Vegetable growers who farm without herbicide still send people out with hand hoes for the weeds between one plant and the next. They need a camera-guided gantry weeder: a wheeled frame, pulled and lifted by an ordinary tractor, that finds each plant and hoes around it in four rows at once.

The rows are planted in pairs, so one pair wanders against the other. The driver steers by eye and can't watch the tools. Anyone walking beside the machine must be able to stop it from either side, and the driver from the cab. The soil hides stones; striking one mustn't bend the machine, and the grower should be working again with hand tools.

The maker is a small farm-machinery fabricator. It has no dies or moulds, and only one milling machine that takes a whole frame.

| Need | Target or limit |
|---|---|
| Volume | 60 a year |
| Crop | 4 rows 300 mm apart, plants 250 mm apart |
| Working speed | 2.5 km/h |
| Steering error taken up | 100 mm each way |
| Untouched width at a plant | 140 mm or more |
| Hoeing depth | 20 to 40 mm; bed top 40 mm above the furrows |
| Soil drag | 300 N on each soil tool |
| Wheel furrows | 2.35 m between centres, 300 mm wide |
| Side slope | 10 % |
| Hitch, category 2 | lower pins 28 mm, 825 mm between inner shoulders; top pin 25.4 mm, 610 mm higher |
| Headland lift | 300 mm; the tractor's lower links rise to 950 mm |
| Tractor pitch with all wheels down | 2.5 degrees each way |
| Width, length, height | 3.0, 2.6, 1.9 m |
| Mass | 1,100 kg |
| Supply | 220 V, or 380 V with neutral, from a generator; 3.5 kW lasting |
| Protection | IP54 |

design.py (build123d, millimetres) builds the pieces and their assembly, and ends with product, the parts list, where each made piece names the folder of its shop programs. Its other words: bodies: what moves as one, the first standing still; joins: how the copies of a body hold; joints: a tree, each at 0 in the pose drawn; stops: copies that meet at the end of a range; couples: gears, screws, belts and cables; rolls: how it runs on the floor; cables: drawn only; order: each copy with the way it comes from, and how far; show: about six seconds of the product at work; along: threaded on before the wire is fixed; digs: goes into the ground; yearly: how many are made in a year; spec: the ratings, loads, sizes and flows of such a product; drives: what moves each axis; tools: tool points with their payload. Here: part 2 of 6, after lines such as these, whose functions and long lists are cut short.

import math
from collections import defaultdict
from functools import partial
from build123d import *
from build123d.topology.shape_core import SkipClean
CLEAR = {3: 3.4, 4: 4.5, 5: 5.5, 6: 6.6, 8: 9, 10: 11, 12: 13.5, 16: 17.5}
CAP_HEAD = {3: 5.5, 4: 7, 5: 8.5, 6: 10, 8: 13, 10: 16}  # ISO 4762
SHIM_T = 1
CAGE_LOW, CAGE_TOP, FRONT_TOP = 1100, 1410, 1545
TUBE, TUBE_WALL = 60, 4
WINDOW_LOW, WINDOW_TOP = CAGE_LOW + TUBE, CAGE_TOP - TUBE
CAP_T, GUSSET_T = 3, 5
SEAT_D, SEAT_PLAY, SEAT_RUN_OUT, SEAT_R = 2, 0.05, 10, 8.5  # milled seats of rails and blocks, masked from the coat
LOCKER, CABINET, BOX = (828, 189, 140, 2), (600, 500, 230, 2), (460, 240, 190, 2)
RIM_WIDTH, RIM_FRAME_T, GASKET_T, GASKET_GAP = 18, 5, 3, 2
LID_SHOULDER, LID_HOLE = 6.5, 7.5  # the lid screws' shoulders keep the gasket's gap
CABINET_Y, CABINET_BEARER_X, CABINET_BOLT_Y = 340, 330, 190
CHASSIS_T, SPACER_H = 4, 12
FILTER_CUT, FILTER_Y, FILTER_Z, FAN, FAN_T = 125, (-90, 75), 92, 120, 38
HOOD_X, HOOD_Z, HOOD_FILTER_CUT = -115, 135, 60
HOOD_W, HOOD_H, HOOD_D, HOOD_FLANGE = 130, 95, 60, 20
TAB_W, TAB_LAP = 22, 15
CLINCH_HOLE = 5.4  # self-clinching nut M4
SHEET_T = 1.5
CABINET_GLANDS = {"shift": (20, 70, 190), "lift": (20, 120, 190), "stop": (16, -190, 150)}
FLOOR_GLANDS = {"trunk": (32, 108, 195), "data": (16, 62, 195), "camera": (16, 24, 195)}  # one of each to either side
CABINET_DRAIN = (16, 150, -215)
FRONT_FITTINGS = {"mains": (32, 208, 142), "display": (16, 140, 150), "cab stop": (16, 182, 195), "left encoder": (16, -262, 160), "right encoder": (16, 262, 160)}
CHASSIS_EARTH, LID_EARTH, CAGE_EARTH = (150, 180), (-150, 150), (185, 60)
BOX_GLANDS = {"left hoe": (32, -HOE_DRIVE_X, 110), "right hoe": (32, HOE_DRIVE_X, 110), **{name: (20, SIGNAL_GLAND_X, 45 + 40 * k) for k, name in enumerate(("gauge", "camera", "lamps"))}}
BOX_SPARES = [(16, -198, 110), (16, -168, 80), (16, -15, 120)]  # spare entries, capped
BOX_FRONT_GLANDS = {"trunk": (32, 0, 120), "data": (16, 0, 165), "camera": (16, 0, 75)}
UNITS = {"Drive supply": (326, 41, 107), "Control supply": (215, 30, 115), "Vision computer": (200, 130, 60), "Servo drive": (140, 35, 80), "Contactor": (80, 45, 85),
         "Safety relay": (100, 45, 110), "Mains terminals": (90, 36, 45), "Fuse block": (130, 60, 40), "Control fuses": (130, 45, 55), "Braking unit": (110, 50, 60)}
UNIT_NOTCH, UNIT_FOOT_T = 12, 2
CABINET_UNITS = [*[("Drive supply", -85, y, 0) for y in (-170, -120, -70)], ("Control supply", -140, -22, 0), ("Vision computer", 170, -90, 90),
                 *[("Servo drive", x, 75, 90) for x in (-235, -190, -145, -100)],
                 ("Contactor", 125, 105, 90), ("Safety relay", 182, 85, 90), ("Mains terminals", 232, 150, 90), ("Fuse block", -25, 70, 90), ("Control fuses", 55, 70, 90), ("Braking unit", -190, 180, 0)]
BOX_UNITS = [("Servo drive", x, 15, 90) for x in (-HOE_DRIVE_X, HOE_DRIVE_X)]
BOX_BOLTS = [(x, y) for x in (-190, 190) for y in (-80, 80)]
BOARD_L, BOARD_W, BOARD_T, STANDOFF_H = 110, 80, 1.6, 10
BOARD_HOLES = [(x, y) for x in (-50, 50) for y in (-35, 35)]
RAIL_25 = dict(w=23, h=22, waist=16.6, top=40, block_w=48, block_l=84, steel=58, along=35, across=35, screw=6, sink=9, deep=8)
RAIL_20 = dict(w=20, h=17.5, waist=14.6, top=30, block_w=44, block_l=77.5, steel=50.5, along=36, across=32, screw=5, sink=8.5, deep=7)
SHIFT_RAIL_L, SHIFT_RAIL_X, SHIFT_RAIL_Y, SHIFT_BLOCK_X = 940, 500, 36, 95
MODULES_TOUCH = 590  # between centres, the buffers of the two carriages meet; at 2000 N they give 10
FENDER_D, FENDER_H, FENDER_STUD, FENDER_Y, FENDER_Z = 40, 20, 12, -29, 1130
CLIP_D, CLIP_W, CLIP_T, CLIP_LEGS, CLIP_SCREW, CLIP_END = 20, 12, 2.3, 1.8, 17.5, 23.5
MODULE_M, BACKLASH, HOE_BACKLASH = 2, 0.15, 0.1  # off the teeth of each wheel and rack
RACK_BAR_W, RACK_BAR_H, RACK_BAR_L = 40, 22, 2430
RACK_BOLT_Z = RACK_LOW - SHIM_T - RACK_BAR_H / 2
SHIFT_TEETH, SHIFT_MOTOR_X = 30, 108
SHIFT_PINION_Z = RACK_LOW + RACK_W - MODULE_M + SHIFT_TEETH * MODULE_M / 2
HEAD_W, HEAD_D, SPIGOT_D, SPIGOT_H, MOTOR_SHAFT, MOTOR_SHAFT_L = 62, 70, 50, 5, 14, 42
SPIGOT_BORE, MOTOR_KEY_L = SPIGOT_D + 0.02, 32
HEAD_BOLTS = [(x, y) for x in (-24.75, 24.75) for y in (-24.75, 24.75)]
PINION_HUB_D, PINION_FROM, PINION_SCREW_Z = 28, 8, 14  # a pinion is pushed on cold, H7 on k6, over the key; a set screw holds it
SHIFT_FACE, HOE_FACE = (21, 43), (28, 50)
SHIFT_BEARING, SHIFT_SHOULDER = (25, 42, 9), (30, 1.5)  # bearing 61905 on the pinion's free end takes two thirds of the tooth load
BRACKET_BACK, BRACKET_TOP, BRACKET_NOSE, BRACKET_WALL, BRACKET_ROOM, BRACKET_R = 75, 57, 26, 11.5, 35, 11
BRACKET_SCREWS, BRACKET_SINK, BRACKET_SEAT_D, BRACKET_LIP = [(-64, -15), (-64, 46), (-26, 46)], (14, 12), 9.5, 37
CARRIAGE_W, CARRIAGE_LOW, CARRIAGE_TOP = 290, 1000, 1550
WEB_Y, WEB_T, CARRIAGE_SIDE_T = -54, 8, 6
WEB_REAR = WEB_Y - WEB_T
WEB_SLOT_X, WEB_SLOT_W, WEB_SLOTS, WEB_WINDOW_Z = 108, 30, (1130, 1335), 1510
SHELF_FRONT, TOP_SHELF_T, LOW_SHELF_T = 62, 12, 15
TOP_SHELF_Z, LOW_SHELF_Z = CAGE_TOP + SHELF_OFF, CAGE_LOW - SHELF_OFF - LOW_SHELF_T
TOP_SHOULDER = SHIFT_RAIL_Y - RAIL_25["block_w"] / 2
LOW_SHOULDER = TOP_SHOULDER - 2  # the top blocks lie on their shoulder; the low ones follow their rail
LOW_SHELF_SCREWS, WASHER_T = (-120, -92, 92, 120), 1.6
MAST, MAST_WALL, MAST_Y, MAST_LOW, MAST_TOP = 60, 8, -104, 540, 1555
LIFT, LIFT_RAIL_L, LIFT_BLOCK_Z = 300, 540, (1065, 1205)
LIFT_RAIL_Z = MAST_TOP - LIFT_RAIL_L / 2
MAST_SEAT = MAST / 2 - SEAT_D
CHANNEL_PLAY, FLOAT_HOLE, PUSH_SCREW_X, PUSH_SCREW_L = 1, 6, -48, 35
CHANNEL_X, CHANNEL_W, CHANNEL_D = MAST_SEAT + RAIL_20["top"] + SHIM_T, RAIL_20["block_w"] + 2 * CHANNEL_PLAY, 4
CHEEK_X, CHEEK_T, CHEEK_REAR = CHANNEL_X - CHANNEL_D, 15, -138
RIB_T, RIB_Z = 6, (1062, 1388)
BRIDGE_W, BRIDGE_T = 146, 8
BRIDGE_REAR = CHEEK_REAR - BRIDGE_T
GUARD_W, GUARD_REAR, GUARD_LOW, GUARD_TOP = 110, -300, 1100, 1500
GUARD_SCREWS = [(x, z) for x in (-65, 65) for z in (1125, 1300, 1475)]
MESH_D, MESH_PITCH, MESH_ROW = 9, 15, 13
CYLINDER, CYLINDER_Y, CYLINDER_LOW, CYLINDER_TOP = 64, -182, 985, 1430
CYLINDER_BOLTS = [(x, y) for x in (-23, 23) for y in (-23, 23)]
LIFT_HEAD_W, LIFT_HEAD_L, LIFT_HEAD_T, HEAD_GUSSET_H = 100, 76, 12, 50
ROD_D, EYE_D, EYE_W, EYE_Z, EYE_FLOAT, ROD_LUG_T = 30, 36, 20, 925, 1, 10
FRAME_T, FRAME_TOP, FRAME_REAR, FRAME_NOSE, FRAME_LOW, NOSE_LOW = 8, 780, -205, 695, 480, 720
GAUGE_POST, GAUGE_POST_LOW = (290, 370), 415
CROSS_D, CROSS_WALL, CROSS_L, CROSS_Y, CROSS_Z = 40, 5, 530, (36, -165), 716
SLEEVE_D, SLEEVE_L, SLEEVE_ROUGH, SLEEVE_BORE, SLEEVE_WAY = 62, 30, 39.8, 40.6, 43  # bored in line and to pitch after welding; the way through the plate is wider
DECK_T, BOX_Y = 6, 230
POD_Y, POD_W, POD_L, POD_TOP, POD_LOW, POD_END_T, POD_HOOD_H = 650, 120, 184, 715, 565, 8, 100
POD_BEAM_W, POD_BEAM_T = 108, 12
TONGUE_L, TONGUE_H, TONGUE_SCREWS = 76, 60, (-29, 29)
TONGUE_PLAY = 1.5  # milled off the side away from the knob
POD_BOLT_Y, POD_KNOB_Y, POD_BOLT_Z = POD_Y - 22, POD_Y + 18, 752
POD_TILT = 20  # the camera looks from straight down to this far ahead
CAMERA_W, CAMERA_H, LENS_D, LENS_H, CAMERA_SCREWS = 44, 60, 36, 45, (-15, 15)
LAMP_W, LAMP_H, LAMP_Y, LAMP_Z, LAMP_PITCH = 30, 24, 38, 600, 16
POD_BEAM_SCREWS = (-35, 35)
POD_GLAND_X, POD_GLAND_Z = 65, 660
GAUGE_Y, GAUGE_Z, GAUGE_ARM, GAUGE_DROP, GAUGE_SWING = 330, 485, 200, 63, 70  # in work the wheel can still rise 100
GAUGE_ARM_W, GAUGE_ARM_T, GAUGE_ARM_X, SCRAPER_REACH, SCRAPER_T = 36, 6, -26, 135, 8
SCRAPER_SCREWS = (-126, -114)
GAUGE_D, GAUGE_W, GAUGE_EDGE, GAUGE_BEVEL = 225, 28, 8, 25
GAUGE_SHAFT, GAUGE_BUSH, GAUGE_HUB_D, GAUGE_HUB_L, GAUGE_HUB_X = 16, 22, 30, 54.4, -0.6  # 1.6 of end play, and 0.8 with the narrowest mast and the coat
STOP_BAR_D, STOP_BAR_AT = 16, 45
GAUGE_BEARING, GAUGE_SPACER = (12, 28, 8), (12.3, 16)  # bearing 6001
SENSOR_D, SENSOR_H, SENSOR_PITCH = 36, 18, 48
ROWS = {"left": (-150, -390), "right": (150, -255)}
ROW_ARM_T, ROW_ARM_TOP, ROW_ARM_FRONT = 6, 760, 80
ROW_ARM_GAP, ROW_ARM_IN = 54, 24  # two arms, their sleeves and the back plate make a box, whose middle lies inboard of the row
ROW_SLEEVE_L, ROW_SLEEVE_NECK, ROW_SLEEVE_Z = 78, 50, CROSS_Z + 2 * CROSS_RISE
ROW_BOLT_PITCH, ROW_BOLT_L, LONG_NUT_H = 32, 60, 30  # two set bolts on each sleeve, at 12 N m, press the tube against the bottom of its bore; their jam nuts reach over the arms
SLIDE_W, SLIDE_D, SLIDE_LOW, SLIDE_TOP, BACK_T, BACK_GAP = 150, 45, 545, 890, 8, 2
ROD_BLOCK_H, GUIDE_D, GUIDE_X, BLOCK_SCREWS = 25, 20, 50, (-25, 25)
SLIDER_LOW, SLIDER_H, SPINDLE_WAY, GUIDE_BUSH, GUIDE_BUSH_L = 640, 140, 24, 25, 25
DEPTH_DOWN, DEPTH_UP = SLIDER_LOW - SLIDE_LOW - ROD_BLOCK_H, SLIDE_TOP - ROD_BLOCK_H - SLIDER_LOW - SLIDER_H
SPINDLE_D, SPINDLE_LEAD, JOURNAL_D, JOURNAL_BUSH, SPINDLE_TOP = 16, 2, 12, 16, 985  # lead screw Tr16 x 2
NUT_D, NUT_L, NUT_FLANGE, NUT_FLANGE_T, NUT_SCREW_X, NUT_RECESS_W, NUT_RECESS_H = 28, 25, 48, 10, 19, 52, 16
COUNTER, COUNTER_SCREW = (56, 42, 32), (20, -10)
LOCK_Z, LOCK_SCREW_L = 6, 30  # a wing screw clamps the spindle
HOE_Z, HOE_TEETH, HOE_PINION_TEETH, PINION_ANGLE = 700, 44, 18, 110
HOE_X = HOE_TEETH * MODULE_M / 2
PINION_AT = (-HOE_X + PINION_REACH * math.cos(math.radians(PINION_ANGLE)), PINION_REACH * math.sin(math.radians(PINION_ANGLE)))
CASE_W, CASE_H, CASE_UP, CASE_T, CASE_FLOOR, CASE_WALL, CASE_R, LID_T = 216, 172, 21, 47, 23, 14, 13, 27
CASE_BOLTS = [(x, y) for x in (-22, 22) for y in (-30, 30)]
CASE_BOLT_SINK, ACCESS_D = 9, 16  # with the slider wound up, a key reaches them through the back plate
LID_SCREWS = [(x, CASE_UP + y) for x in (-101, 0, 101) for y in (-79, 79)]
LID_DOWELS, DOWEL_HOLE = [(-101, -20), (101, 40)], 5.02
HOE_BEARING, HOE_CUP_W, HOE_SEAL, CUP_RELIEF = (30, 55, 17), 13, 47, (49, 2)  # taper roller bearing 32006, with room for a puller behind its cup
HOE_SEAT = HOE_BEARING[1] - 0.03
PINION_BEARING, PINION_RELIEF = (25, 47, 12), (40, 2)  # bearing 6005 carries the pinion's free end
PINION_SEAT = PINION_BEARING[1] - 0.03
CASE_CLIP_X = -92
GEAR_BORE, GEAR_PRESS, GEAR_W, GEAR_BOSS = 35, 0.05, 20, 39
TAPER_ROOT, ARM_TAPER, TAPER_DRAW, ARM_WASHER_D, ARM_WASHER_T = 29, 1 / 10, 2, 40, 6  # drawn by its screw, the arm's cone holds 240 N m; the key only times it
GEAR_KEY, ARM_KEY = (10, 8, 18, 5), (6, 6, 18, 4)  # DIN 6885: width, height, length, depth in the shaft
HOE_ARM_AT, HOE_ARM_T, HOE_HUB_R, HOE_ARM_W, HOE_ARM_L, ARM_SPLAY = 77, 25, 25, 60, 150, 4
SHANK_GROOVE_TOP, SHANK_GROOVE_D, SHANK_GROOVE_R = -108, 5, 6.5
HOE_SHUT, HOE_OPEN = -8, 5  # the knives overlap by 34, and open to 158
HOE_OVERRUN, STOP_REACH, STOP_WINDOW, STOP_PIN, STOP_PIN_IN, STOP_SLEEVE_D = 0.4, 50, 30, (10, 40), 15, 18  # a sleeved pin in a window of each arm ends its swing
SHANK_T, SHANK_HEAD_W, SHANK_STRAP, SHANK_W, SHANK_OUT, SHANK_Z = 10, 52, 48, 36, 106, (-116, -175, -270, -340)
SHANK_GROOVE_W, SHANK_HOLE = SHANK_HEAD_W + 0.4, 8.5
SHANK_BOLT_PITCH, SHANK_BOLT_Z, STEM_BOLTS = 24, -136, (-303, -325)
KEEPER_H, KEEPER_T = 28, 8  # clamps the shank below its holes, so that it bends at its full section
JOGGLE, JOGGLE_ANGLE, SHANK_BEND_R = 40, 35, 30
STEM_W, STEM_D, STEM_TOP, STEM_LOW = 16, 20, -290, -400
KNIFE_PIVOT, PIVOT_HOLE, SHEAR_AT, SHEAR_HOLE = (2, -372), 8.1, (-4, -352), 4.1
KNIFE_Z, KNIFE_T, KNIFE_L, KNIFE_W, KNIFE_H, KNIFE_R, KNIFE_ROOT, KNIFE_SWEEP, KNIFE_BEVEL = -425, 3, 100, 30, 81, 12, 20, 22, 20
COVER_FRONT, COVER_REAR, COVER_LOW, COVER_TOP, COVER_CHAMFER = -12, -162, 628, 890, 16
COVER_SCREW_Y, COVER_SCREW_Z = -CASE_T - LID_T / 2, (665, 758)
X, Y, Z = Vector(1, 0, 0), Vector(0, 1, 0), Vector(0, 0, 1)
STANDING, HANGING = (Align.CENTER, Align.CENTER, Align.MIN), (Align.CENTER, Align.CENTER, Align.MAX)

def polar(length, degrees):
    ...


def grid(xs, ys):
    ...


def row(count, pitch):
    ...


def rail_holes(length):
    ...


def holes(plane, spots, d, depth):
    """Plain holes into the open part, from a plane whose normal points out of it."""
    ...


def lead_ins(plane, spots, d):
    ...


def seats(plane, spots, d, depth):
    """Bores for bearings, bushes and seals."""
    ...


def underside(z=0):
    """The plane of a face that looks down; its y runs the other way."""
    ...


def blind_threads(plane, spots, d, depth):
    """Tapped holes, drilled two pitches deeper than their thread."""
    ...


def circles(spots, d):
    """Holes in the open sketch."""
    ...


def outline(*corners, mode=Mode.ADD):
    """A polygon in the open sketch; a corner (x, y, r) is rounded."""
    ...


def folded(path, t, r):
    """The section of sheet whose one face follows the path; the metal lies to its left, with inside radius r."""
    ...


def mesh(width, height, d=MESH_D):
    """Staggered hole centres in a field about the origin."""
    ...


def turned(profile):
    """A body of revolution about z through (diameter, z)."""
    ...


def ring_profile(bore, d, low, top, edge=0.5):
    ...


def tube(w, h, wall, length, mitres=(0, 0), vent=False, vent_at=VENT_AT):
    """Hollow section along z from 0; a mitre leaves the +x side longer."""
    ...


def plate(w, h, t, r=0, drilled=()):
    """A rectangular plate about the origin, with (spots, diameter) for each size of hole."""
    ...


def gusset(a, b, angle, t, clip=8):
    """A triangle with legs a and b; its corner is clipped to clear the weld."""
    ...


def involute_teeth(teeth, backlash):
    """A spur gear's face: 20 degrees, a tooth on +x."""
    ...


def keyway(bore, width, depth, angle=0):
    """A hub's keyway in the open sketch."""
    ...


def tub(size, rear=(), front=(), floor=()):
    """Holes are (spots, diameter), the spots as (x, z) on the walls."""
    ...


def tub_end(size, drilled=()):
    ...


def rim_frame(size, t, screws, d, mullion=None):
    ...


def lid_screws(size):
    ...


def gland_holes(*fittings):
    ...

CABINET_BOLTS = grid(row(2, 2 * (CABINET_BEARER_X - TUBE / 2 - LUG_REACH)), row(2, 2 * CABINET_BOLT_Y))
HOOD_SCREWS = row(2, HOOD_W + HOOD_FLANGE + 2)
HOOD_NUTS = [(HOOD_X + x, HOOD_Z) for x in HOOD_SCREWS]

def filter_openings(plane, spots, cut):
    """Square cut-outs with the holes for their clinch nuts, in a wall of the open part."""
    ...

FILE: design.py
def make_cabinet_tub():
    outlets = gland_holes(CABINET_DRAIN, *[(d, s * x, y) for s in (-1, 1) for d, x, y in FLOOR_GLANDS.values()])
    with BuildPart() as shell:
        add(tub(CABINET, rear=[(HOOD_NUTS, CLINCH_HOLE)], front=gland_holes(*FRONT_FITTINGS.values()), floor=[(CABINET_BOLTS, CLEAR[8]), *outlets]))
        filter_openings(Plane.XZ.offset(CABINET[1] / 2), [(HOOD_X, HOOD_Z)], HOOD_FILTER_CUT)
    return shell.part


def make_cabinet_end():
    with BuildPart() as end:
        add(tub_end(CABINET, gland_holes(*CABINET_GLANDS.values())))
        filter_openings(Plane.XY.offset(CABINET[3]), grid(FILTER_Y, [FILTER_Z]), FILTER_CUT)
    return end.part


def make_cabinet_rim():
    return rim_frame(CABINET, RIM_FRAME_T, lid_screws(CABINET), 5)


def make_cabinet_gasket():
    return rim_frame(CABINET, GASKET_T, lid_screws(CABINET), LID_HOLE)


def make_cabinet_lid():
    return plate(*CABINET[:2], CABINET[3], 4, [(lid_screws(CABINET), LID_HOLE)])


def unit_screws(units):
    return [tuple(Vector(x, y) + polar(s * (UNITS[name][0] - UNIT_NOTCH) / 2, turn))[:2] for name, x, y, turn in units for s in (-1, 1)]


def make_cabinet_chassis():
    with BuildPart() as chassis:
        with BuildSketch():
            RectangleRounded(556, 420, 8)
            with Locations((0, 220)):
                RectangleRounded(266, 110, 10, mode=Mode.SUBTRACT)  # clears the glands in the floor
            circles(CABINET_BOLTS, CLEAR[8])
            circles(unit_screws(CABINET_UNITS), 4)
            circles([CHASSIS_EARTH], CLEAR[5])
        extrude(amount=CHASSIS_T)
    return chassis.part


def make_hood_end():
    """The roof of the hood, which is open below and holds no water."""
    with BuildPart() as end:
        with BuildSketch():
            outline((-HOOD_W / 2, 0), (-HOOD_W / 2, -HOOD_D, 2 * SHEET_T), (HOOD_W / 2, -HOOD_D, 2 * SHEET_T), (HOOD_W / 2, 0))
        extrude(amount=SHEET_T)
    return end.part


TAB_SCREW = Vector(0, CABINET[1] / 2 - CABINET_Y - SHEET_T, CAGE_TOP - TUBE / 2 - WINDOW_LOW - HOOD_Z + HOOD_H / 2)


def make_hood_tab():
    """Steadies the hood on the cage."""
    roof = HOOD_H + SHEET_T
    with BuildPart() as tab:
        with BuildSketch(Plane.YZ):
            folded([(TAB_SCREW.Y, TAB_SCREW.Z + TAB_W / 2), (TAB_SCREW.Y, roof), (TAB_LAP - HOOD_D, roof)], SHEET_T, SHEET_T)
        extrude(amount=TAB_W / 2, both=True)
        holes(Plane(TAB_SCREW, z_dir=-Y), [(0, 0)], CLEAR[5], SHEET_T)
    return tab.part


def make_fan_hood():
    half = [(HOOD_W / 2, -HOOD_D), (HOOD_W / 2, -SHEET_T), (HOOD_W / 2 + HOOD_FLANGE, -SHEET_T)]
    with BuildPart() as hood:
        with BuildSketch():
            folded([(-x, y) for x, y in half[::-1]] + half, SHEET_T, SHEET_T)
        extrude(amount=HOOD_H)
        holes(Plane.XZ.offset(HOOD_D), [(x, z + HOOD_H / 2) for x, z in mesh(HOOD_W - 24, HOOD_H - 12)], MESH_D, SHEET_T)
        holes(Plane.YZ.offset(HOOD_W / 2), [(y - HOOD_D / 2, z + HOOD_H / 2) for y, z in mesh(HOOD_D - 20, HOOD_H - 12)], MESH_D, HOOD_W)
        holes(Plane.XZ.offset(SHEET_T), grid(HOOD_SCREWS, [HOOD_H / 2]), CLEAR[4], SHEET_T)
    return hood.part


def make_box_tub():
    return tub(BOX, rear=gland_holes(*BOX_GLANDS.values(), *BOX_SPARES), front=gland_holes(*BOX_FRONT_GLANDS.values()), floor=[(BOX_BOLTS, CLEAR[6])])


def make_box_end():
    return tub_end(BOX)


def make_box_rim():
    return rim_frame(BOX, RIM_FRAME_T, lid_screws(BOX), 5)


def make_box_gasket():
    return rim_frame(BOX, GASKET_T, lid_screws(BOX), LID_HOLE)


def make_box_lid():
    return plate(*BOX[:2], BOX[3], 4, [(lid_screws(BOX), LID_HOLE)])


def make_box_chassis():
    return plate(410, 186, CHASSIS_T, 8, [(BOX_BOLTS, CLEAR[6]), (unit_screws(BOX_UNITS), 4), (BOARD_HOLES, CLEAR[3])])


def make_module_board():
    return plate(BOARD_L, BOARD_W, BOARD_T, drilled=[(BOARD_HOLES, 3.2)])


# ================================================================ carriage: upright plates are drawn at their height above the floor
SHELF_W = CARRIAGE_W - 2 * CARRIAGE_SIDE_T
SHELF_SCREWS = [(s * SHIFT_BLOCK_X + x, SHIFT_RAIL_Y + y) for s in (-1, 1) for x, y in grid(row(2, RAIL_25["along"]), row(2, RAIL_25["across"]))]
CHEEK_SCREWS = [(MAST_Y + y, middle + z) for middle in LIFT_BLOCK_Z for y, z in grid(row(2, RAIL_20["across"]), row(2, RAIL_20["along"]))]


def make_carriage_web():
    with BuildPart() as web:
        with BuildSketch():
            with Locations((0, (CARRIAGE_LOW + CARRIAGE_TOP) / 2)):
                RectangleRounded(CARRIAGE_W, CARRIAGE_TOP - CARRIAGE_LOW, 3)
            with Locations(*grid(row(2, 2 * WEB_SLOT_X), WEB_SLOTS)):
                SlotOverall(85, WEB_SLOT_W, rotation=90, mode=Mode.SUBTRACT)
            with Locations(*grid(row(2, 2 * WEB_SLOT_X - 10), [WEB_WINDOW_Z])):
                RectangleRounded(52, 44, 10, mode=Mode.SUBTRACT)
            circles([(SHIFT_MOTOR_X, SHIFT_PINION_Z)], SPIGOT_D + 0.3)
            circles([(SHIFT_MOTOR_X + x, SHIFT_PINION_Z + z) for x, z in HEAD_BOLTS], CLEAR[5])
            circles([(SHIFT_MOTOR_X + x, SHIFT_PINION_Z + z) for x, z in BRACKET_SCREWS] + grid([PUSH_SCREW_X], LIFT_BLOCK_Z), 8)
            circles(grid(LOW_SHELF_SCREWS, [LOW_SHELF_Z + LOW_SHELF_T / 2]), 10)  # the low shelf finds its height on its blocks
        extrude(amount=WEB_T)
    return web.part


def make_carriage_side():
    edge, notch, shelf = -7, -RACK_BAR_W - 4, TOP_SHELF_Z - 3
    seat = TOP_SHELF_Z + SEAT_D  # the shelf's milled seat runs out through the side
    with BuildPart() as side:
        with BuildSketch():
            outline((WEB_Y, CARRIAGE_LOW), (edge, CARRIAGE_LOW, 10), (edge, RACK_BOLT_Z - 20), (notch, RACK_BOLT_Z - 20, 4), (notch, SHIFT_PINION_Z + 40, 4), (edge, SHIFT_PINION_Z + 40),
                    (edge, shelf), (TOP_SHOULDER, shelf), (TOP_SHOULDER, seat), (SHELF_FRONT, seat), (SHELF_FRONT, shelf + 35, 10), (-5, CARRIAGE_TOP, 10), (WEB_Y, CARRIAGE_TOP))
            outline((-5, shelf + 32, 4), (42, shelf + 32, 3), (-5, shelf + 75, 3), mode=Mode.SUBTRACT)
        extrude(amount=CARRIAGE_SIDE_T)
    return side.part


BUFFER_BAR_L = (MODULES_TOUCH - CARRIAGE_W) / 2 - FENDER_H


def make_buffer_bar():
    with BuildPart() as bar:
        Cylinder(FENDER_D / 2, BUFFER_BAR_L, align=STANDING)
        blind_threads(Plane.XY.offset(BUFFER_BAR_L), [(0, 0)], 8, FENDER_STUD + 3)
    return bar.part


def shelf(width, t, shoulder, seat):
    """The blocks' seat is a rebate from the shoulder to the front edge; seat is its lower level."""
    with BuildPart() as board:
        with BuildSketch():
            outline((-width / 2, WEB_Y), (width / 2, WEB_Y), (width / 2, SHELF_FRONT), (-width / 2, SHELF_FRONT))
            circles(SHELF_SCREWS, CLEAR[6])
        extrude(amount=t)
        with Locations((0, shoulder, seat)):
            Box(width, SHELF_FRONT - shoulder, SEAT_D, align=(Align.CENTER, Align.MIN, Align.MIN), mode=Mode.SUBTRACT)
    return board.part


def make_top_shelf():
    return shelf(SHELF_W, TOP_SHELF_T, TOP_SHOULDER, 0)


def make_low_shelf():
    with BuildPart() as board:
        add(shelf(SHELF_W - 12, LOW_SHELF_T, LOW_SHOULDER, LOW_SHELF_T - SEAT_D))
        blind_threads(Plane.XZ.offset(-WEB_Y), grid(LOW_SHELF_SCREWS, [LOW_SHELF_T / 2]), 8, 20)
    return board.part


def cheek(channel, middle, hole):
    """The blocks' channel is given by its lower level and its middle."""
    with BuildPart() as side:
        with BuildSketch():
            outline((WEB_REAR, CARRIAGE_LOW), (WEB_REAR, GUARD_TOP), (CHEEK_REAR, GUARD_TOP), (CHEEK_REAR, CARRIAGE_LOW, 10))
            circles(CHEEK_SCREWS, hole)
        extrude(amount=CHEEK_T)
        with Locations((middle, CARRIAGE_LOW, channel)):
            Box(CHANNEL_W, GUARD_TOP - CARRIAGE_LOW, CHANNEL_D, align=(Align.CENTER, Align.MIN, Align.MIN), mode=Mode.SUBTRACT)
    return side.part


def make_cheek():
    return cheek(CHEEK_T - CHANNEL_D, MAST_Y + CHANNEL_PLAY, CLEAR[5])


def make_right_cheek():
    return cheek(0, MAST_Y, FLOAT_HOLE)


def make_lift_shim():
    """Takes up what the welded cheeks stray in width"""
    middle = sum(LIFT_BLOCK_Z) / 2
    return plate(RAIL_20["block_w"] - 1, LIFT_BLOCK_Z[1] - LIFT_BLOCK_Z[0] + RAIL_20["steel"], SHIM_T, 2, [([(y - MAST_Y, z - middle) for y, z in CHEEK_SCREWS], FLOAT_HOLE)])


def make_carriage_rib():
    wide, deep = CARRIAGE_W / 2 - CHEEK_X - CHEEK_T - 5, WEB_REAR - CHEEK_REAR - 6
    with BuildPart() as rib:
        with BuildSketch():
            outline((8, 0), (wide, 0), (wide, 15), (15, deep), (0, deep), (0, 8))
        extrude(amount=RIB_T)
    return rib.part


def make_bridge():
    with BuildPart() as bridge:
        with BuildSketch():
            with Locations((0, (GUARD_LOW + GUARD_TOP) / 2)):
                RectangleRounded(BRIDGE_W, GUARD_TOP - GUARD_LOW, 3)
            with Locations((0, 1260)):
                SlotOverall(220, 60, rotation=90, mode=Mode.SUBTRACT)
            circles(GUARD_SCREWS, 5)
        extrude(amount=BRIDGE_T)
    return bridge.part


def make_lift_head():
    offset = CYLINDER_Y - BRIDGE_REAR + LIFT_HEAD_L / 2
    return plate(LIFT_HEAD_W, LIFT_HEAD_L, LIFT_HEAD_T, drilled=[([(x, y + offset) for x, y in CYLINDER_BOLTS], CLEAR[8])])


def make_head_gusset():
    return gusset(LIFT_HEAD_L - 6, HEAD_GUSSET_H, 90, GUSSET_T)


GUARD_D, GUARD_H = BRIDGE_REAR - GUARD_REAR, GUARD_TOP - GUARD_LOW


def make_guard_side():
    """Drawn about its middle height; turned over, it is the other side."""
    with BuildPart() as side:
        with BuildSketch():
            folded([(GUARD_W / 2, -GUARD_D), (GUARD_W / 2, -SHEET_T), (BRIDGE_W / 2, -SHEET_T)], SHEET_T, SHEET_T)
        extrude(amount=GUARD_H / 2, both=True)
        holes(Plane.XZ.offset(SHEET_T), [(x, z - GUARD_LOW - GUARD_H / 2) for x, z in GUARD_SCREWS if x > 0], CLEAR[5], SHEET_T)
        holes(Plane.YZ.offset(GUARD_W / 2), [(y - GUARD_D / 2, z) for y, z in mesh(GUARD_D - 30, GUARD_H - 20)], MESH_D, SHEET_T)
    return side.part


def make_guard_back():
    with BuildPart() as back:
        with BuildSketch(Plane.YZ):
            folded([(-4, GUARD_H / 2), (-GUARD_D, GUARD_H / 2), (-GUARD_D, -GUARD_H / 2)], SHEET_T, SHEET_T)
        extrude(amount=GUARD_W / 2 - SHEET_T, both=True)
        holes(Plane.XZ.offset(GUARD_D), mesh(GUARD_W - 24, GUARD_H - 20), MESH_D, SHEET_T)
    return back.part


def pinion_profile(teeth, face, journal, end, shoulder=None):
    """Hub, toothed rim and a journal; a shoulder (diameter, length) may stand before the journal."""
    tip, root = (teeth + 2) * MODULE_M, face[1] + (shoulder[1] if shoulder else 0)
    return [(MOTOR_SHAFT + 1, PINION_FROM), (PINION_HUB_D - 1, PINION_FROM), (PINION_HUB_D, PINION_FROM + 0.5), (PINION_HUB_D, face[0]), (tip, face[0]), (tip, face[1]),
            *([(shoulder[0], face[1]), (shoulder[0], root)] if shoulder else []), (journal, root), (journal, end - 1), (journal - 2, end),
            (MOTOR_SHAFT + 1, end), (MOTOR_SHAFT, end - 0.5), (MOTOR_SHAFT, PINION_FROM + 0.5)]


PINION_JOURNAL, PINION_END = PINION_BEARING[0] - 0.01, CASE_T + LID_T - CASE_FLOOR + PINION_BEARING[2]
HOE_PINION_PROFILE = pinion_profile(HOE_PINION_TEETH, HOE_FACE, PINION_JOURNAL, PINION_END)
SHIFT_BEARING_AT = SHIFT_FACE[1] + SHIFT_SHOULDER[1]
SHIFT_PINION_END, BRACKET_T = SHIFT_BEARING_AT + SHIFT_BEARING[2], SHIFT_BEARING_AT - WEB_T + BRACKET_WALL
SHIFT_PINION_PROFILE = pinion_profile(SHIFT_TEETH, SHIFT_FACE, SHIFT_BEARING[0] + 0.01, SHIFT_PINION_END, SHIFT_SHOULDER)


def toothed(profile, teeth, face, backlash, key, key_angle=0, set_screw=0):
    """A turned blank with its teeth and a keyway (bore, width, depth)."""
    with BuildPart() as gear:
        add(turned(profile))
        with BuildSketch():
            keyway(*key, key_angle)
        extrude(amount=max(z for _, z in profile), mode=Mode.SUBTRACT)
        if set_screw:
            holes(Plane.XZ.offset(PINION_HUB_D / 2), [(0, PINION_SCREW_Z)], set_screw, PINION_HUB_D / 2)
        gaps = Face(Wire.make_circle((teeth + 4) * MODULE_M / 2), [involute_teeth(teeth, backlash).outer_wire()])
        extrude(Pos(0, 0, face[0]) * gaps, amount=face[1] - face[0], dir=Z, mode=Mode.SUBTRACT)
    return gear.part


MOTOR_KEYWAY = (MOTOR_SHAFT, 5, 2.3)


def make_shift_pinion():
    return toothed(SHIFT_PINION_PROFILE, SHIFT_TEETH, SHIFT_FACE, BACKLASH, MOTOR_KEYWAY, set_screw=5)


def make_pinion_bracket():
    """Its foot, on top, lies on the web's front; it centres itself on the bearing before its screws are tightened"""
    with BuildPart() as bracket:
        with BuildSketch():
            outline((-BRACKET_BACK, -BRACKET_NOSE, BRACKET_R), (BRACKET_NOSE, -BRACKET_NOSE, BRACKET_NOSE), (BRACKET_NOSE, BRACKET_TOP, BRACKET_R), (-BRACKET_BACK, BRACKET_TOP, BRACKET_R))
            circles(BRACKET_SCREWS, CLEAR[8])
            circles([(0, 0)], BRACKET_LIP)
        extrude(amount=BRACKET_T)
        with BuildSketch(Plane.XY.offset(BRACKET_WALL)):
            RectangleRounded(2 * BRACKET_ROOM, 2 * BRACKET_ROOM, SEAT_R)
        extrude(amount=BRACKET_T, mode=Mode.SUBTRACT)
        seats(Plane.XY.offset(BRACKET_WALL), [(0, 0)], SHIFT_BEARING[1], BRACKET_SEAT_D)
        holes(underside(), [(x, -y) for x, y in BRACKET_SCREWS], *BRACKET_SINK)
    return bracket.part


# ================================================================ lifting frame
MAST_L, MAST_SEAT_L, MAST_SEAT_W = MAST_TOP - MAST_LOW, LIFT_RAIL_L + 2 * SEAT_RUN_OUT, RAIL_20["w"] + SEAT_PLAY


def make_mast():
    """Each rail lies in a groove, which holds it both ways."""
    with BuildPart() as mast:
        add(tube(MAST, MAST, MAST_WALL, MAST_L))
        with BuildSketch(*[Plane((s * MAST_SEAT, 0, LIFT_RAIL_Z - MAST_LOW), x_dir=Z, z_dir=X * s) for s in (-1, 1)]):
            RectangleRounded(MAST_SEAT_L, MAST_SEAT_W, SEAT_R)
        extrude(amount=SEAT_D, mode=Mode.SUBTRACT)
        holes(Plane.YZ.offset(MAST / 2), [(0, LIFT_RAIL_Z - MAST_LOW + z) for z in rail_holes(LIFT_RAIL_L)], 5, MAST)
    return mast.part


def make_rod_lug():
    reach = MAST_Y - MAST / 2 - CYLINDER_Y
    with BuildPart() as lug:
        with BuildSketch():
            outline((reach, 25), (-25, 25, 20), (-25, -25, 20), (reach, -60))
            circles([(0, 0)], 16.3)
        extrude(amount=ROD_LUG_T)
    return lug.part


GAUGE_PIVOT = Vector(GAUGE_Y, GAUGE_Z)
GAUGE_AXLE = polar(GAUGE_ARM, 180 + GAUGE_DROP)
STOP_BAR_SPOTS = [GAUGE_PIVOT + polar(STOP_BAR_AT, angle) + polar((GAUGE_ARM_W + STOP_BAR_D) / 2, angle + side)
                  for angle, side in ((180 + GAUGE_DROP, 90), (180 + GAUGE_DROP - GAUGE_SWING, -90))]
SENSOR_SCREWS = [(GAUGE_Y, GAUGE_Z + z) for z in row(2, SENSOR_PITCH)]

def make_frame_side():
    relief = (FRAME_NOSE - POD_BOLT_Y) * math.tan(math.radians(POD_TILT))
    with BuildPart() as side:
        with BuildSketch():
            outline((FRAME_REAR, FRAME_TOP, 15), (FRAME_NOSE, FRAME_TOP, 15), (FRAME_NOSE, NOSE_LOW + relief, 10), (POD_BOLT_Y, NOSE_LOW, 20), (GAUGE_POST[1], NOSE_LOW, 20), (GAUGE_POST[1], GAUGE_POST_LOW, 25),
                    (GAUGE_POST[0], GAUGE_POST_LOW, 25), (GAUGE_POST[0], FRAME_LOW - 5, 10), (-70, FRAME_LOW - 5, 30), (FRAME_REAR, 640, 30))
            outline((80, FRAME_LOW + 55, 15), (GAUGE_POST[0] + 10, FRAME_LOW + 55, 15), (GAUGE_POST[0] + 10, NOSE_LOW, 15), (80, NOSE_LOW, 15), mode=Mode.SUBTRACT)
            circles(grid(CROSS_Y, [CROSS_Z]), SLEEVE_WAY)
            circles([GAUGE_PIVOT], GAUGE_BUSH)
            circles(STOP_BAR_SPOTS, STOP_BAR_D + 0.2)
            circles(SENSOR_SCREWS, 4)
            circles([(POD_BOLT_Y, POD_BOLT_Z)], 10.3)
            with BuildLine(mode=Mode.PRIVATE) as swing:
                CenterArc((POD_BOLT_Y, POD_BOLT_Z), POD_KNOB_Y - POD_BOLT_Y, 0, POD_TILT)
            SlotArc(swing.edge(), 10.4, mode=Mode.SUBTRACT)
        extrude(amount=FRAME_T)
    return side.part


STOP_BAR_L = MAST + 2 * FRAME_T


def make_stop_bar():
    with BuildPart() as bar:
        Cylinder(STOP_BAR_D / 2, STOP_BAR_L, align=STANDING)
    return bar.part


def make_deck():
    with BuildPart() as deck:
        with BuildSketch():
            RectangleRounded(BOX[0] + 10, BOX[1] + 10, 10)
            with GridLocations(220, 0, 2, 1):
                RectangleRounded(110, 160, 20, mode=Mode.SUBTRACT)
            circles(BOX_BOLTS, 6)
        extrude(amount=DECK_T)
    return deck.part


CROSS_PROFILE = ring_profile(CROSS_D - 2 * CROSS_WALL, CROSS_D, -CROSS_L / 2, CROSS_L / 2, 1)


def make_cross_tube():
    return turned(CROSS_PROFILE)


SLEEVE_PROFILE, SLEEVE_BOLT_AT = ring_profile(SLEEVE_ROUGH, SLEEVE_D, 0, SLEEVE_L, 1), 19


def make_tube_sleeve():
    with BuildPart() as sleeve:
        add(turned(SLEEVE_PROFILE))
        holes(Plane.XY.offset(SLEEVE_L), [(0, 0)], SLEEVE_BORE, SLEEVE_L)
        holes(Plane.YZ.offset(SLEEVE_D / 2), [(0, SLEEVE_BOLT_AT)], 10, SLEEVE_D / 2)
    return sleeve.part


POD_BEAM_Z = POD_TOP - SHEET_T - POD_BEAM_T
POD_END_SCREWS = grid(POD_BEAM_SCREWS, [POD_BEAM_Z + POD_BEAM_T / 2]) + [(s * LAMP_Y + y, LAMP_Z) for s in (-1, 1) for y in row(2, LAMP_PITCH)]


def make_pod_tongue():
    with BuildPart() as block:
        with Locations((-TONGUE_PLAY / 2, 0, 0)):
            Box(MAST - TONGUE_PLAY, TONGUE_L, TONGUE_H, align=STANDING)
        side = Plane.YZ.offset(MAST / 2)
        holes(side, [(POD_BOLT_Y - POD_Y, POD_BOLT_Z - POD_TOP)], CLEAR[10], MAST)
        blind_threads(Plane((-MAST / 2, 0, 0), x_dir=-Y, z_dir=-X), [(POD_Y - POD_KNOB_Y, POD_BOLT_Z - POD_TOP)], 10, 26)
        blind_threads(underside(), grid([0], TONGUE_SCREWS), 6, 15)
    return block.part


def make_pod_beam():
    with BuildPart() as beam:
        add(plate(POD_L, POD_BEAM_W, POD_BEAM_T))
        top = Plane.XY.offset(POD_BEAM_T)
        holes(top, grid([0], TONGUE_SCREWS), CLEAR[6], POD_BEAM_T)
        holes(top, grid(CAMERA_SCREWS, [0]), CLEAR[4], POD_BEAM_T)
        holes(top, grid(CAMERA_SCREWS, [0]), 8, 5)
        for s in (-1, 1):
            blind_threads(Plane(X * s * POD_L / 2, x_dir=Y * s, z_dir=X * s), grid(POD_BEAM_SCREWS, [POD_BEAM_T / 2]), 5, 14)
    return beam.part


def make_pod_hood():
    with BuildPart() as hood:
        with BuildSketch(Plane.YZ):
            folded([(POD_W / 2, -POD_HOOD_H), (POD_W / 2, 0), (-POD_W / 2, 0), (-POD_W / 2, -POD_HOOD_H)], SHEET_T, SHEET_T)
        extrude(amount=POD_L / 2, both=True)
        holes(Plane.XY, grid([0], TONGUE_SCREWS), CLEAR[6], SHEET_T)
        holes(Plane.XZ.offset(POD_W / 2), grid((-POD_GLAND_X, POD_GLAND_X), [POD_GLAND_Z - POD_TOP]), 16.3, SHEET_T)
    return hood.part


def make_pod_end():
    half = POD_W / 2 + 3
    with BuildPart() as end:
        with BuildSketch():
            outline((-half, POD_TOP + 2, 8), (half, POD_TOP + 2, 8), (half, POD_LOW + 25, 10), (half - 25, POD_LOW, 10), (25 - half, POD_LOW, 10), (-half, POD_LOW + 25, 10))
            circles(POD_END_SCREWS, CLEAR[5])
        extrude(amount=POD_END_T)
    return end.part


def make_gauge_arm():
    """Drawn about its pivot, as it hangs."""
    with BuildPart() as arm:
        with BuildSketch():
            SlotCenterPoint(GAUGE_AXLE / 2, (0, 0), GAUGE_ARM_W)
            Circle(GAUGE_HUB_D / 2 + 8)
            with Locations(GAUGE_AXLE):
                Rectangle(SCRAPER_REACH, 24, align=(Align.MAX, Align.CENTER))
            circles([(0, 0)], GAUGE_HUB_D + 0.3)
            circles([GAUGE_AXLE], GAUGE_BEARING[0] + 0.2)
            circles([GAUGE_AXLE + X * u for u in SCRAPER_SCREWS], CLEAR[5])
        extrude(amount=GAUGE_ARM_T)
    return arm.part


def make_scraper():
    """Its notch follows the wheel's edge at 2 mm."""
    rim, left = GAUGE_D / 2 + 2, GAUGE_ARM_X + GAUGE_ARM_T
    mouth = rim - 14
    wide = GAUGE_EDGE / 2 + 2 + 14 * (GAUGE_W - GAUGE_EDGE) / 2 / GAUGE_BEVEL
    with BuildPart() as blade:
        with BuildSketch():
            outline((left, -SCRAPER_REACH), (-left, -SCRAPER_REACH, 5), (-left, -mouth), (wide, -mouth), (GAUGE_EDGE / 2 + 2, -rim), (-GAUGE_EDGE / 2 - 2, -rim), (-wide, -mouth), (left, -mouth))
        extrude(amount=SCRAPER_T)
        blind_threads(Plane((left, 0, SCRAPER_T / 2), x_dir=Y, z_dir=-X), [(u, 0) for u in SCRAPER_SCREWS], 5, 8)
    return blade.part


GAUGE_HUB_PROFILE = ring_profile(GAUGE_SHAFT, GAUGE_HUB_D, -GAUGE_HUB_L / 2, GAUGE_HUB_L / 2)


def make_gauge_hub():
    with BuildPart() as hub:
        add(turned(GAUGE_HUB_PROFILE))
        holes(Plane.YZ.offset(GAUGE_HUB_D / 2), [(0, 0)], 6, GAUGE_HUB_D / 2)
    return hub.part


SHAFT_END, MAGNET_D, MAGNET_H = MAST / 2 + FRAME_T + 1, 6, 3
GAUGE_SHAFT_PROFILE = [(0, -SHAFT_END), (GAUGE_SHAFT - 2, -SHAFT_END), (GAUGE_SHAFT - 0.04, 1 - SHAFT_END), (GAUGE_SHAFT - 0.04, SHAFT_END - 1), (GAUGE_SHAFT - 2, SHAFT_END),
                       (MAGNET_D + 0.1, SHAFT_END), (MAGNET_D + 0.1, SHAFT_END - MAGNET_H), (0, SHAFT_END - MAGNET_H)]


def make_gauge_shaft():
    return turned(GAUGE_SHAFT_PROFILE)


SEAT_FLOOR = GAUGE_W / 2 - GAUGE_BEARING[2]
GAUGE_SEAT = GAUGE_BEARING[1] - 0.08
WHEEL_HALF = [(24, SEAT_FLOOR), (GAUGE_SEAT, SEAT_FLOOR), (GAUGE_SEAT, GAUGE_W / 2 - 0.5), (GAUGE_BEARING[1] + 1, GAUGE_W / 2), (GAUGE_D - 2 * GAUGE_BEVEL, GAUGE_W / 2), (GAUGE_D, GAUGE_EDGE / 2)]
GAUGE_WHEEL_PROFILE = [(d, -z) for d, z in WHEEL_HALF] + WHEEL_HALF[::-1]


def make_gauge_wheel():
    return turned(GAUGE_WHEEL_PROFILE)


GAUGE_SPACER_PROFILE = ring_profile(*GAUGE_SPACER, 0, 2 * SEAT_FLOOR, 0.2)


def make_gauge_spacer():
    """Stands between the bearings"""
    return turned(GAUGE_SPACER_PROFILE)


GAUGE_JOURNAL, GAUGE_THREAD, GAUGE_NECK, GAUGE_TIP = GAUGE_BEARING[0] - 0.01, 10, GAUGE_W / 2 - 3, MAST / 2 - 2.5
GAUGE_AXLE_PROFILE = [(0, GAUGE_ARM_X), (GAUGE_JOURNAL - 2, GAUGE_ARM_X), (GAUGE_JOURNAL, GAUGE_ARM_X + 1), (GAUGE_JOURNAL, GAUGE_ARM_X + GAUGE_ARM_T), (GAUGE_SPACER[1], GAUGE_ARM_X + GAUGE_ARM_T),
                      (GAUGE_SPACER[1], -GAUGE_W / 2), (GAUGE_JOURNAL, -GAUGE_W / 2), (GAUGE_JOURNAL, GAUGE_NECK - 0.5), (GAUGE_JOURNAL - 1, GAUGE_NECK), (GAUGE_THREAD, GAUGE_NECK),
                      (GAUGE_THREAD, GAUGE_TIP - 1), (GAUGE_THREAD - 2, GAUGE_TIP), (0, GAUGE_TIP)]


def make_gauge_axle():
    """Welded flush in the arm, so that the wheel swings up between the frame's sides"""
    return turned(GAUGE_AXLE_PROFILE)


# ================================================================ row unit
BACK_Y = SLIDE_D + BACK_GAP
ROD_Y = SLIDE_D / 2
BLOCK_Z = (SLIDE_LOW + ROD_BLOCK_H / 2, SLIDE_TOP - ROD_BLOCK_H / 2)


def row_arm(side):
    rear = ROWS[side][1] + BACK_Y + BACK_T
    with BuildPart() as arm:
        with BuildSketch():
            outline((rear, ROW_ARM_TOP), (ROW_ARM_FRONT, ROW_ARM_TOP, 30), (ROW_ARM_FRONT, 2 * CROSS_Z - ROW_ARM_TOP, 30), (-50, 2 * CROSS_Z - ROW_ARM_TOP, 30), (-150, SLIDE_LOW, 30), (rear, SLIDE_LOW))
            circles(grid(CROSS_Y, [ROW_SLEEVE_Z]), ROW_SLEEVE_NECK + 0.4)
        extrude(amount=ROW_ARM_T)
    return arm.part


def make_long_row_arm():
    return row_arm("left")


def make_short_row_arm():
    return row_arm("right")


ROW_SLEEVE_HALF = [(SLEEVE_D, ROW_ARM_GAP / 2), (ROW_SLEEVE_NECK, ROW_ARM_GAP / 2), *ring_profile(SLEEVE_ROUGH, ROW_SLEEVE_NECK, 0, ROW_SLEEVE_L / 2, 1)[3:7]]
ROW_SLEEVE_PROFILE = [(d, -z) for d, z in ROW_SLEEVE_HALF[::-1]] + ROW_SLEEVE_HALF


def make_row_sleeve():
    """Its shoulders space the two arms."""
    with BuildPart() as sleeve:
        add(turned(ROW_SLEEVE_PROFILE))
        holes(Plane.XY.offset(ROW_SLEEVE_L / 2), [(0, 0)], SLEEVE_BORE, ROW_SLEEVE_L)
        holes(Plane.YZ.offset(SLEEVE_D / 2), grid([0], row(2, ROW_BOLT_PITCH)), 10, SLEEVE_D / 2)
    return sleeve.part


def make_back_plate():
    middle = (SLIDE_LOW + SLIDE_TOP) / 2
    with BuildPart() as back:
        with BuildSketch():
            RectangleRounded(SLIDE_W, SLIDE_TOP - SLIDE_LOW, 5)
            circles(grid(BLOCK_SCREWS, [z - middle for z in BLOCK_Z]), CLEAR[8])
            circles([(x, HOE_Z + DEPTH_UP + z - middle) for x, z in CASE_BOLTS], ACCESS_D)
            with Locations((0, SLIDE_TOP - middle)):
                SlotCenterToCenter(ROD_BLOCK_H - 2 * LOCK_Z, 10, rotation=90, mode=Mode.SUBTRACT)  # passes the lock screw
        extrude(amount=BACK_T)
    return back.part


def make_rod_block():
    """Its +y face lies on the back plate."""
    with BuildPart() as block:
        with Locations((0, BACK_GAP, 0)):
            Box(SLIDE_W, SLIDE_D, ROD_BLOCK_H)
        top = Plane.XY.offset(ROD_BLOCK_H / 2)
        for spots, d in ((grid((-GUIDE_X, GUIDE_X), [0]), GUIDE_D), ([(0, 0)], JOURNAL_BUSH)):
            seats(top, spots, d, ROD_BLOCK_H)
            lead_ins(underside(-ROD_BLOCK_H / 2), spots, d)
        holes(top, [COUNTER_SCREW], 4, ROD_BLOCK_H)
        blind_threads(Plane((0, BACK_Y - ROD_Y, 0), x_dir=-X, z_dir=Y), grid(BLOCK_SCREWS, [0]), 8, 20)
        holes(Plane((0, BACK_Y - ROD_Y, 0), x_dir=-X, z_dir=Y), [(0, LOCK_Z)], 5, SLIDE_D)  # for the lock screw above, and for oil below
        for s in (-1, 1):
            holes(Plane(X * s * SLIDE_W / 2, z_dir=X * s), [(0, 0)], 6, SLIDE_W / 2 - GUIDE_X)
    return block.part


def make_guide_rod():
    with BuildPart() as rod:
        Cylinder(GUIDE_D / 2, SLIDE_TOP - SLIDE_LOW, align=STANDING)
    return rod.part


def make_slider():
    with BuildPart() as slider:
        Box(SLIDE_W, SLIDE_D, SLIDER_H, align=STANDING)
        with Locations((0, 0, SLIDER_H)):
            Box(NUT_RECESS_W, SLIDE_D, NUT_RECESS_H, align=HANGING, mode=Mode.SUBTRACT)
        top, recess, rods = Plane.XY.offset(SLIDER_H), Plane.XY.offset(SLIDER_H - NUT_RECESS_H), grid((-GUIDE_X, GUIDE_X), [0])
        holes(top, [(0, 0)], SPINDLE_WAY, SLIDER_H)
        seats(top, rods, GUIDE_BUSH, SLIDER_H)
        lead_ins(underside(), rods, GUIDE_BUSH)
        holes(recess, [(0, 0)], NUT_D + 0.1, NUT_L + 1)
        blind_threads(recess, grid((-NUT_SCREW_X, NUT_SCREW_X), [0]), 5, 12)
        for d, depth in ((CLEAR[8], SLIDE_D), (CAP_HEAD[8] + 1, CASE_BOLT_SINK)):
            holes(Plane((0, SLIDE_D / 2, HOE_Z - SLIDER_LOW), x_dir=-X, z_dir=Y), CASE_BOLTS, d, depth)
    return slider.part


SHAFT_SPOTS = [(-HOE_X, 0), (HOE_X, 0)]
MOTOR_BOLTS = [(PINION_AT[0] + x, PINION_AT[1] + y) for x, y in HEAD_BOLTS]
STOP_SPOTS = [X * s * HOE_X + polar(STOP_REACH, s * (ARM_SPLAY + (HOE_SHUT + HOE_OPEN) / 2) - 90) for s in (-1, 1)]


def make_gear_case():
    with BuildPart() as case:
        with BuildSketch():
            with Locations((0, CASE_UP)):
                RectangleRounded(CASE_W, CASE_H, 4)
        extrude(amount=CASE_T)
        top, floor = Plane.XY.offset(CASE_T), Plane.XY.offset(CASE_FLOOR)
        with BuildSketch(top):
            with Locations((0, CASE_UP)):
                RectangleRounded(CASE_W - 2 * CASE_WALL, CASE_H - 2 * CASE_WALL, CASE_R)
        extrude(amount=CASE_FLOOR - CASE_T, mode=Mode.SUBTRACT)
        seats(floor, SHAFT_SPOTS, HOE_SEAT, HOE_BEARING[2])
        holes(floor, SHAFT_SPOTS, CUP_RELIEF[0], HOE_BEARING[2] + CUP_RELIEF[1])
        seats(floor, [PINION_AT], PINION_SEAT, PINION_BEARING[2])
        holes(floor, [PINION_AT], PINION_RELIEF[0], PINION_BEARING[2] + PINION_RELIEF[1])
        blind_threads(underside(), CASE_BOLTS, 8, 16)
        blind_threads(top, LID_SCREWS, 6, 16)
        holes(top, LID_DOWELS, 5, 12)
        holes(top, LID_DOWELS, 4.7, 13)
        blind_threads(Plane((0, CASE_UP + CASE_H / 2, CASE_T / 2), x_dir=X, z_dir=Y), [(CASE_CLIP_X + CLIP_SCREW, 0)], 5, 9.5)
    return case.part


def make_gear_lid():
    with BuildPart() as lid:
        with BuildSketch():
            with Locations((0, CASE_UP)):
                RectangleRounded(CASE_W, CASE_H, 4)
            circles(SHAFT_SPOTS, HOE_SEAL)
            circles([PINION_AT], SPIGOT_BORE)
            circles(LID_SCREWS, CLEAR[6])
            circles(LID_DOWELS, DOWEL_HOLE)
        extrude(amount=LID_T)
        seats(underside(), SHAFT_SPOTS, HOE_SEAT, HOE_BEARING[2] + SHIM_T)
        lead_ins(Plane.XY.offset(LID_T), SHAFT_SPOTS, HOE_SEAL)
        lead_ins(Plane.XY.offset(LID_T), [PINION_AT], SPIGOT_BORE)
        blind_threads(Plane.XY.offset(LID_T), MOTOR_BOLTS, 5, 12)
        holes(Plane.XY.offset(LID_T), STOP_SPOTS, STOP_PIN[0], STOP_PIN_IN)
        holes(Plane.XY.offset(LID_T), STOP_SPOTS, STOP_PIN[0] - 0.3, STOP_PIN_IN + 1)
        for s in (-1, 1):
            blind_threads(Plane((s * CASE_W / 2, 0, LID_T / 2), x_dir=Y, z_dir=X * s), [(z - HOE_Z, 0) for z in COVER_SCREW_Z], 5, 10.5)
    return lid.part


def taper_at(z):
    """The diameter of the arm's cone."""
    return TAPER_ROOT - (z - HOE_ARM_AT) * ARM_TAPER


GEAR_FROM, GEAR_END, ARM_END = CASE_T - GEAR_W - 2, CASE_T, HOE_ARM_AT + HOE_ARM_T
SHANK_SEAT, SHAFT_HEEL, SHAFT_TIP, TAPER_FROM = ARM_END - SHANK_GROOVE_D, CASE_FLOOR - HOE_BEARING[2], ARM_END - 1.5, HOE_ARM_AT - TAPER_DRAW
JOURNAL, GEAR_SEAT = HOE_BEARING[0] + 0.015, GEAR_BORE + GEAR_PRESS
HOE_SHAFT_PROFILE = [(0, SHAFT_HEEL), (JOURNAL - 2, SHAFT_HEEL), (JOURNAL, SHAFT_HEEL + 1), (JOURNAL, CASE_FLOOR), (GEAR_BOSS, CASE_FLOOR),
                     (GEAR_BOSS, GEAR_FROM), (GEAR_SEAT, GEAR_FROM), (GEAR_SEAT, GEAR_END - 1), (GEAR_SEAT - 1.6, GEAR_END - 0.2), (JOURNAL, GEAR_END - 0.2),
                     (JOURNAL, TAPER_FROM - 1), (taper_at(TAPER_FROM), TAPER_FROM), (taper_at(SHAFT_TIP - 0.5), SHAFT_TIP - 0.5), (taper_at(SHAFT_TIP) - 1, SHAFT_TIP), (0, SHAFT_TIP)]
# keys: sizes, diameter of the seat, middle along the shaft
SHAFT_KEYS = [(GEAR_KEY, GEAR_BORE, (GEAR_FROM + CASE_T) / 2), (ARM_KEY, TAPER_ROOT, (HOE_ARM_AT + SHAFT_TIP) / 2)]


def make_hoe_shaft():
    with BuildPart() as shaft:
        add(turned(HOE_SHAFT_PROFILE))
        for (wide, _, long, deep), seat, z in SHAFT_KEYS:
            with BuildSketch(Plane((seat / 2 - deep, 0, z), x_dir=Z, z_dir=X)):
                SlotOverall(long, wide)
            extrude(amount=deep + 1, mode=Mode.SUBTRACT)
        blind_threads(Plane.XY.offset(SHAFT_TIP), [(0, 0)], 10, 22)
    return shaft.part


GEAR_TIP = (HOE_TEETH + 2) * MODULE_M
HOE_GEAR_PROFILE = [(GEAR_BORE + 1, GEAR_FROM), (GEAR_TIP, GEAR_FROM), (GEAR_TIP, GEAR_FROM + GEAR_W), (GEAR_BOSS + 1, GEAR_FROM + GEAR_W), (GEAR_BOSS + 1, GEAR_END),
                    (GEAR_BORE, GEAR_END), (GEAR_BORE, GEAR_FROM + 0.5)]
GEAR_KEYWAY, ARM_KEYWAY = (GEAR_BORE, GEAR_KEY[0], 3.3), (TAPER_ROOT, ARM_KEY[0], 2.3)
TIMING = 360 / HOE_TEETH / 4  # with the keyway a quarter pitch off a tooth, two like gears mesh with their keys mirrored


def make_hoe_gear():
    return toothed(HOE_GEAR_PROFILE, HOE_TEETH, (GEAR_FROM, GEAR_FROM + GEAR_W), HOE_BACKLASH, GEAR_KEYWAY, -TIMING)


def make_hoe_pinion():
    return toothed(HOE_PINION_PROFILE, HOE_PINION_TEETH, HOE_FACE, HOE_BACKLASH, MOTOR_KEYWAY, set_screw=5)


SHANK_BOLTS = grid(row(2, SHANK_BOLT_PITCH), [SHANK_BOLT_Z])
ARM_THREADS = [(-z, x) for x, z in SHANK_BOLTS]


def make_hoe_arm():
    """Hangs along +x from its shaft; the shank lies in its groove."""
    half = HOE_ARM_W / 2
    with BuildPart() as arm:
        with BuildSketch():
            edge = [(-HOE_HUB_R, HOE_HUB_R, 20), (STOP_REACH, half, 50), (HOE_ARM_L, half, 2)]
            outline(*edge, *[(x, -y, r) for x, y, r in edge[::-1]])
            circles([(STOP_REACH, 0)], STOP_WINDOW)
            circles(ARM_THREADS, 8)
        extrude(amount=HOE_ARM_T)
        Cone(TAPER_ROOT / 2, taper_at(ARM_END) / 2, HOE_ARM_T, align=STANDING, mode=Mode.SUBTRACT)
        with BuildSketch():
            keyway(*ARM_KEYWAY)
        extrude(amount=HOE_ARM_T, mode=Mode.SUBTRACT)
        with BuildSketch(Plane.XY.offset(HOE_ARM_T)):
            with Locations((HOE_ARM_L, 0)):
                RectangleRounded(2 * (HOE_ARM_L + SHANK_GROOVE_TOP), SHANK_GROOVE_W, SHANK_GROOVE_R)
        extrude(amount=-SHANK_GROOVE_D, mode=Mode.SUBTRACT)
    return arm.part


def make_shank_keeper():
    return plate(SHANK_HEAD_W, KEEPER_H, KEEPER_T, 4, [(grid(row(2, SHANK_BOLT_PITCH), [0]), SHANK_HOLE)])


def shank_path(side):
    """The middle line of head, strap and foot, about the hoe shaft."""
    return [Vector(0, z).rotate(Axis.Z, side * ARM_SPLAY) for z in SHANK_Z[:2]] + [Vector(side * SHANK_OUT, z) for z in SHANK_Z[2:]]


def shank_outline(side):
    """The cranked blank in the open sketch."""
    path = shank_path(side)
    legs = [((b - a).normalized(), w / 2) for a, b, w in zip(path, path[1:], (SHANK_HEAD_W, SHANK_STRAP, SHANK_W))]
    knees = [(v * a - u * b) / u.cross(v).Z for (u, a), (v, b) in zip(legs, legs[1:])]
    head, foot = (Z.cross(u) * a for u, a in legs[::2])
    edges = [[(*tuple(p + across * e)[:2], r) for p, across, r in zip(path, (head, *knees, foot), (4, 20, 20, 4))] for e in (-1, 1)]
    outline(*edges[0], *edges[1][::-1])
    circles([Vector(spot).rotate(Axis.Z, side * ARM_SPLAY) for spot in SHANK_BOLTS] + grid([side * SHANK_OUT], STEM_BOLTS), SHANK_HOLE)


def make_right_shank():
    with BuildPart() as shank:
        with BuildSketch():
            shank_outline(1)
        extrude(amount=SHANK_T)
    return shank.part


def make_left_shank():
    """Joggled forward, so that its knife passes ahead of the other."""
    _, upper, lower, _ = shank_path(-1)
    middle, down = (upper + lower) / 2, (lower - upper).normalized()
    run = JOGGLE / math.tan(math.radians(JOGGLE_ANGLE)) / 2
    with BuildPart() as shank:
        with BuildSketch(Plane(middle, x_dir=down, z_dir=down.cross(Z))):
            folded([(-200, 0), (-run, 0), (run, -JOGGLE), (200, -JOGGLE)], SHANK_T, SHANK_BEND_R)
        extrude(amount=150, both=True)
        with BuildSketch():
            shank_outline(-1)
        extrude(amount=2 * JOGGLE, both=True, mode=Mode.INTERSECT)
    return shank.part


KNIFE_HOLES = [(KNIFE_PIVOT, PIVOT_HOLE), (SHEAR_AT, SHEAR_HOLE)]


def make_knife_stem():
    with BuildPart() as stem:
        with Locations((0, 0, STEM_LOW)):
            Box(STEM_W, STEM_D, STEM_TOP - STEM_LOW, align=STANDING)
        holes(Plane.XZ.offset(STEM_D / 2), grid([0], STEM_BOLTS), 8, STEM_D)
        for spot, d in KNIFE_HOLES:
            holes(Plane.YZ.offset(STEM_W / 2), [spot], d, STEM_W)
    return stem.part


KNIFE_EDGE, KNIFE_LAND = [(KNIFE_ROOT, KNIFE_W / 2), (KNIFE_L, KNIFE_W / 2 - KNIFE_SWEEP)], 0.3


def make_left_knife():
    """Its upright lies on x = 0; the blade points to +x and is ground on its leading edge."""
    heel, tip = (Vector(*p) for p in KNIFE_EDGE)
    along = (tip - heel).normalized()
    run = (KNIFE_T + 1 - KNIFE_LAND) / math.tan(math.radians(KNIFE_BEVEL))
    with BuildPart() as knife:
        with BuildSketch(Plane.XZ):
            folded([(0, KNIFE_H), (0, 0), (KNIFE_ROOT, 0)], KNIFE_T, KNIFE_R)
        extrude(amount=KNIFE_W / 2, both=True)
        with BuildSketch():
            outline(*KNIFE_EDGE, (KNIFE_L, -KNIFE_W / 2 - KNIFE_SWEEP + 4, 4), (KNIFE_ROOT, -KNIFE_W / 2))
        extrude(amount=KNIFE_T)
        for (y, z), d in KNIFE_HOLES:
            holes(Plane.YZ.offset(KNIFE_T), [(y, z - KNIFE_Z)], d, KNIFE_T)
        with BuildSketch(Plane(heel, x_dir=Z.cross(along), z_dir=along)):
            outline((0, KNIFE_LAND), (0, KNIFE_T + 1), (-run, KNIFE_T + 1))
        extrude(amount=KNIFE_L, mode=Mode.SUBTRACT)
    return knife.part


def make_right_knife():
    with BuildPart() as knife:
        add(mirror(make_left_knife(), about=Plane.YZ, mode=Mode.PRIVATE))
    return knife.part


COVER_PATH = [(COVER_FRONT, COVER_TOP), (COVER_REAR + COVER_CHAMFER, COVER_TOP), (COVER_REAR, COVER_TOP - COVER_CHAMFER), (COVER_REAR, COVER_LOW)]
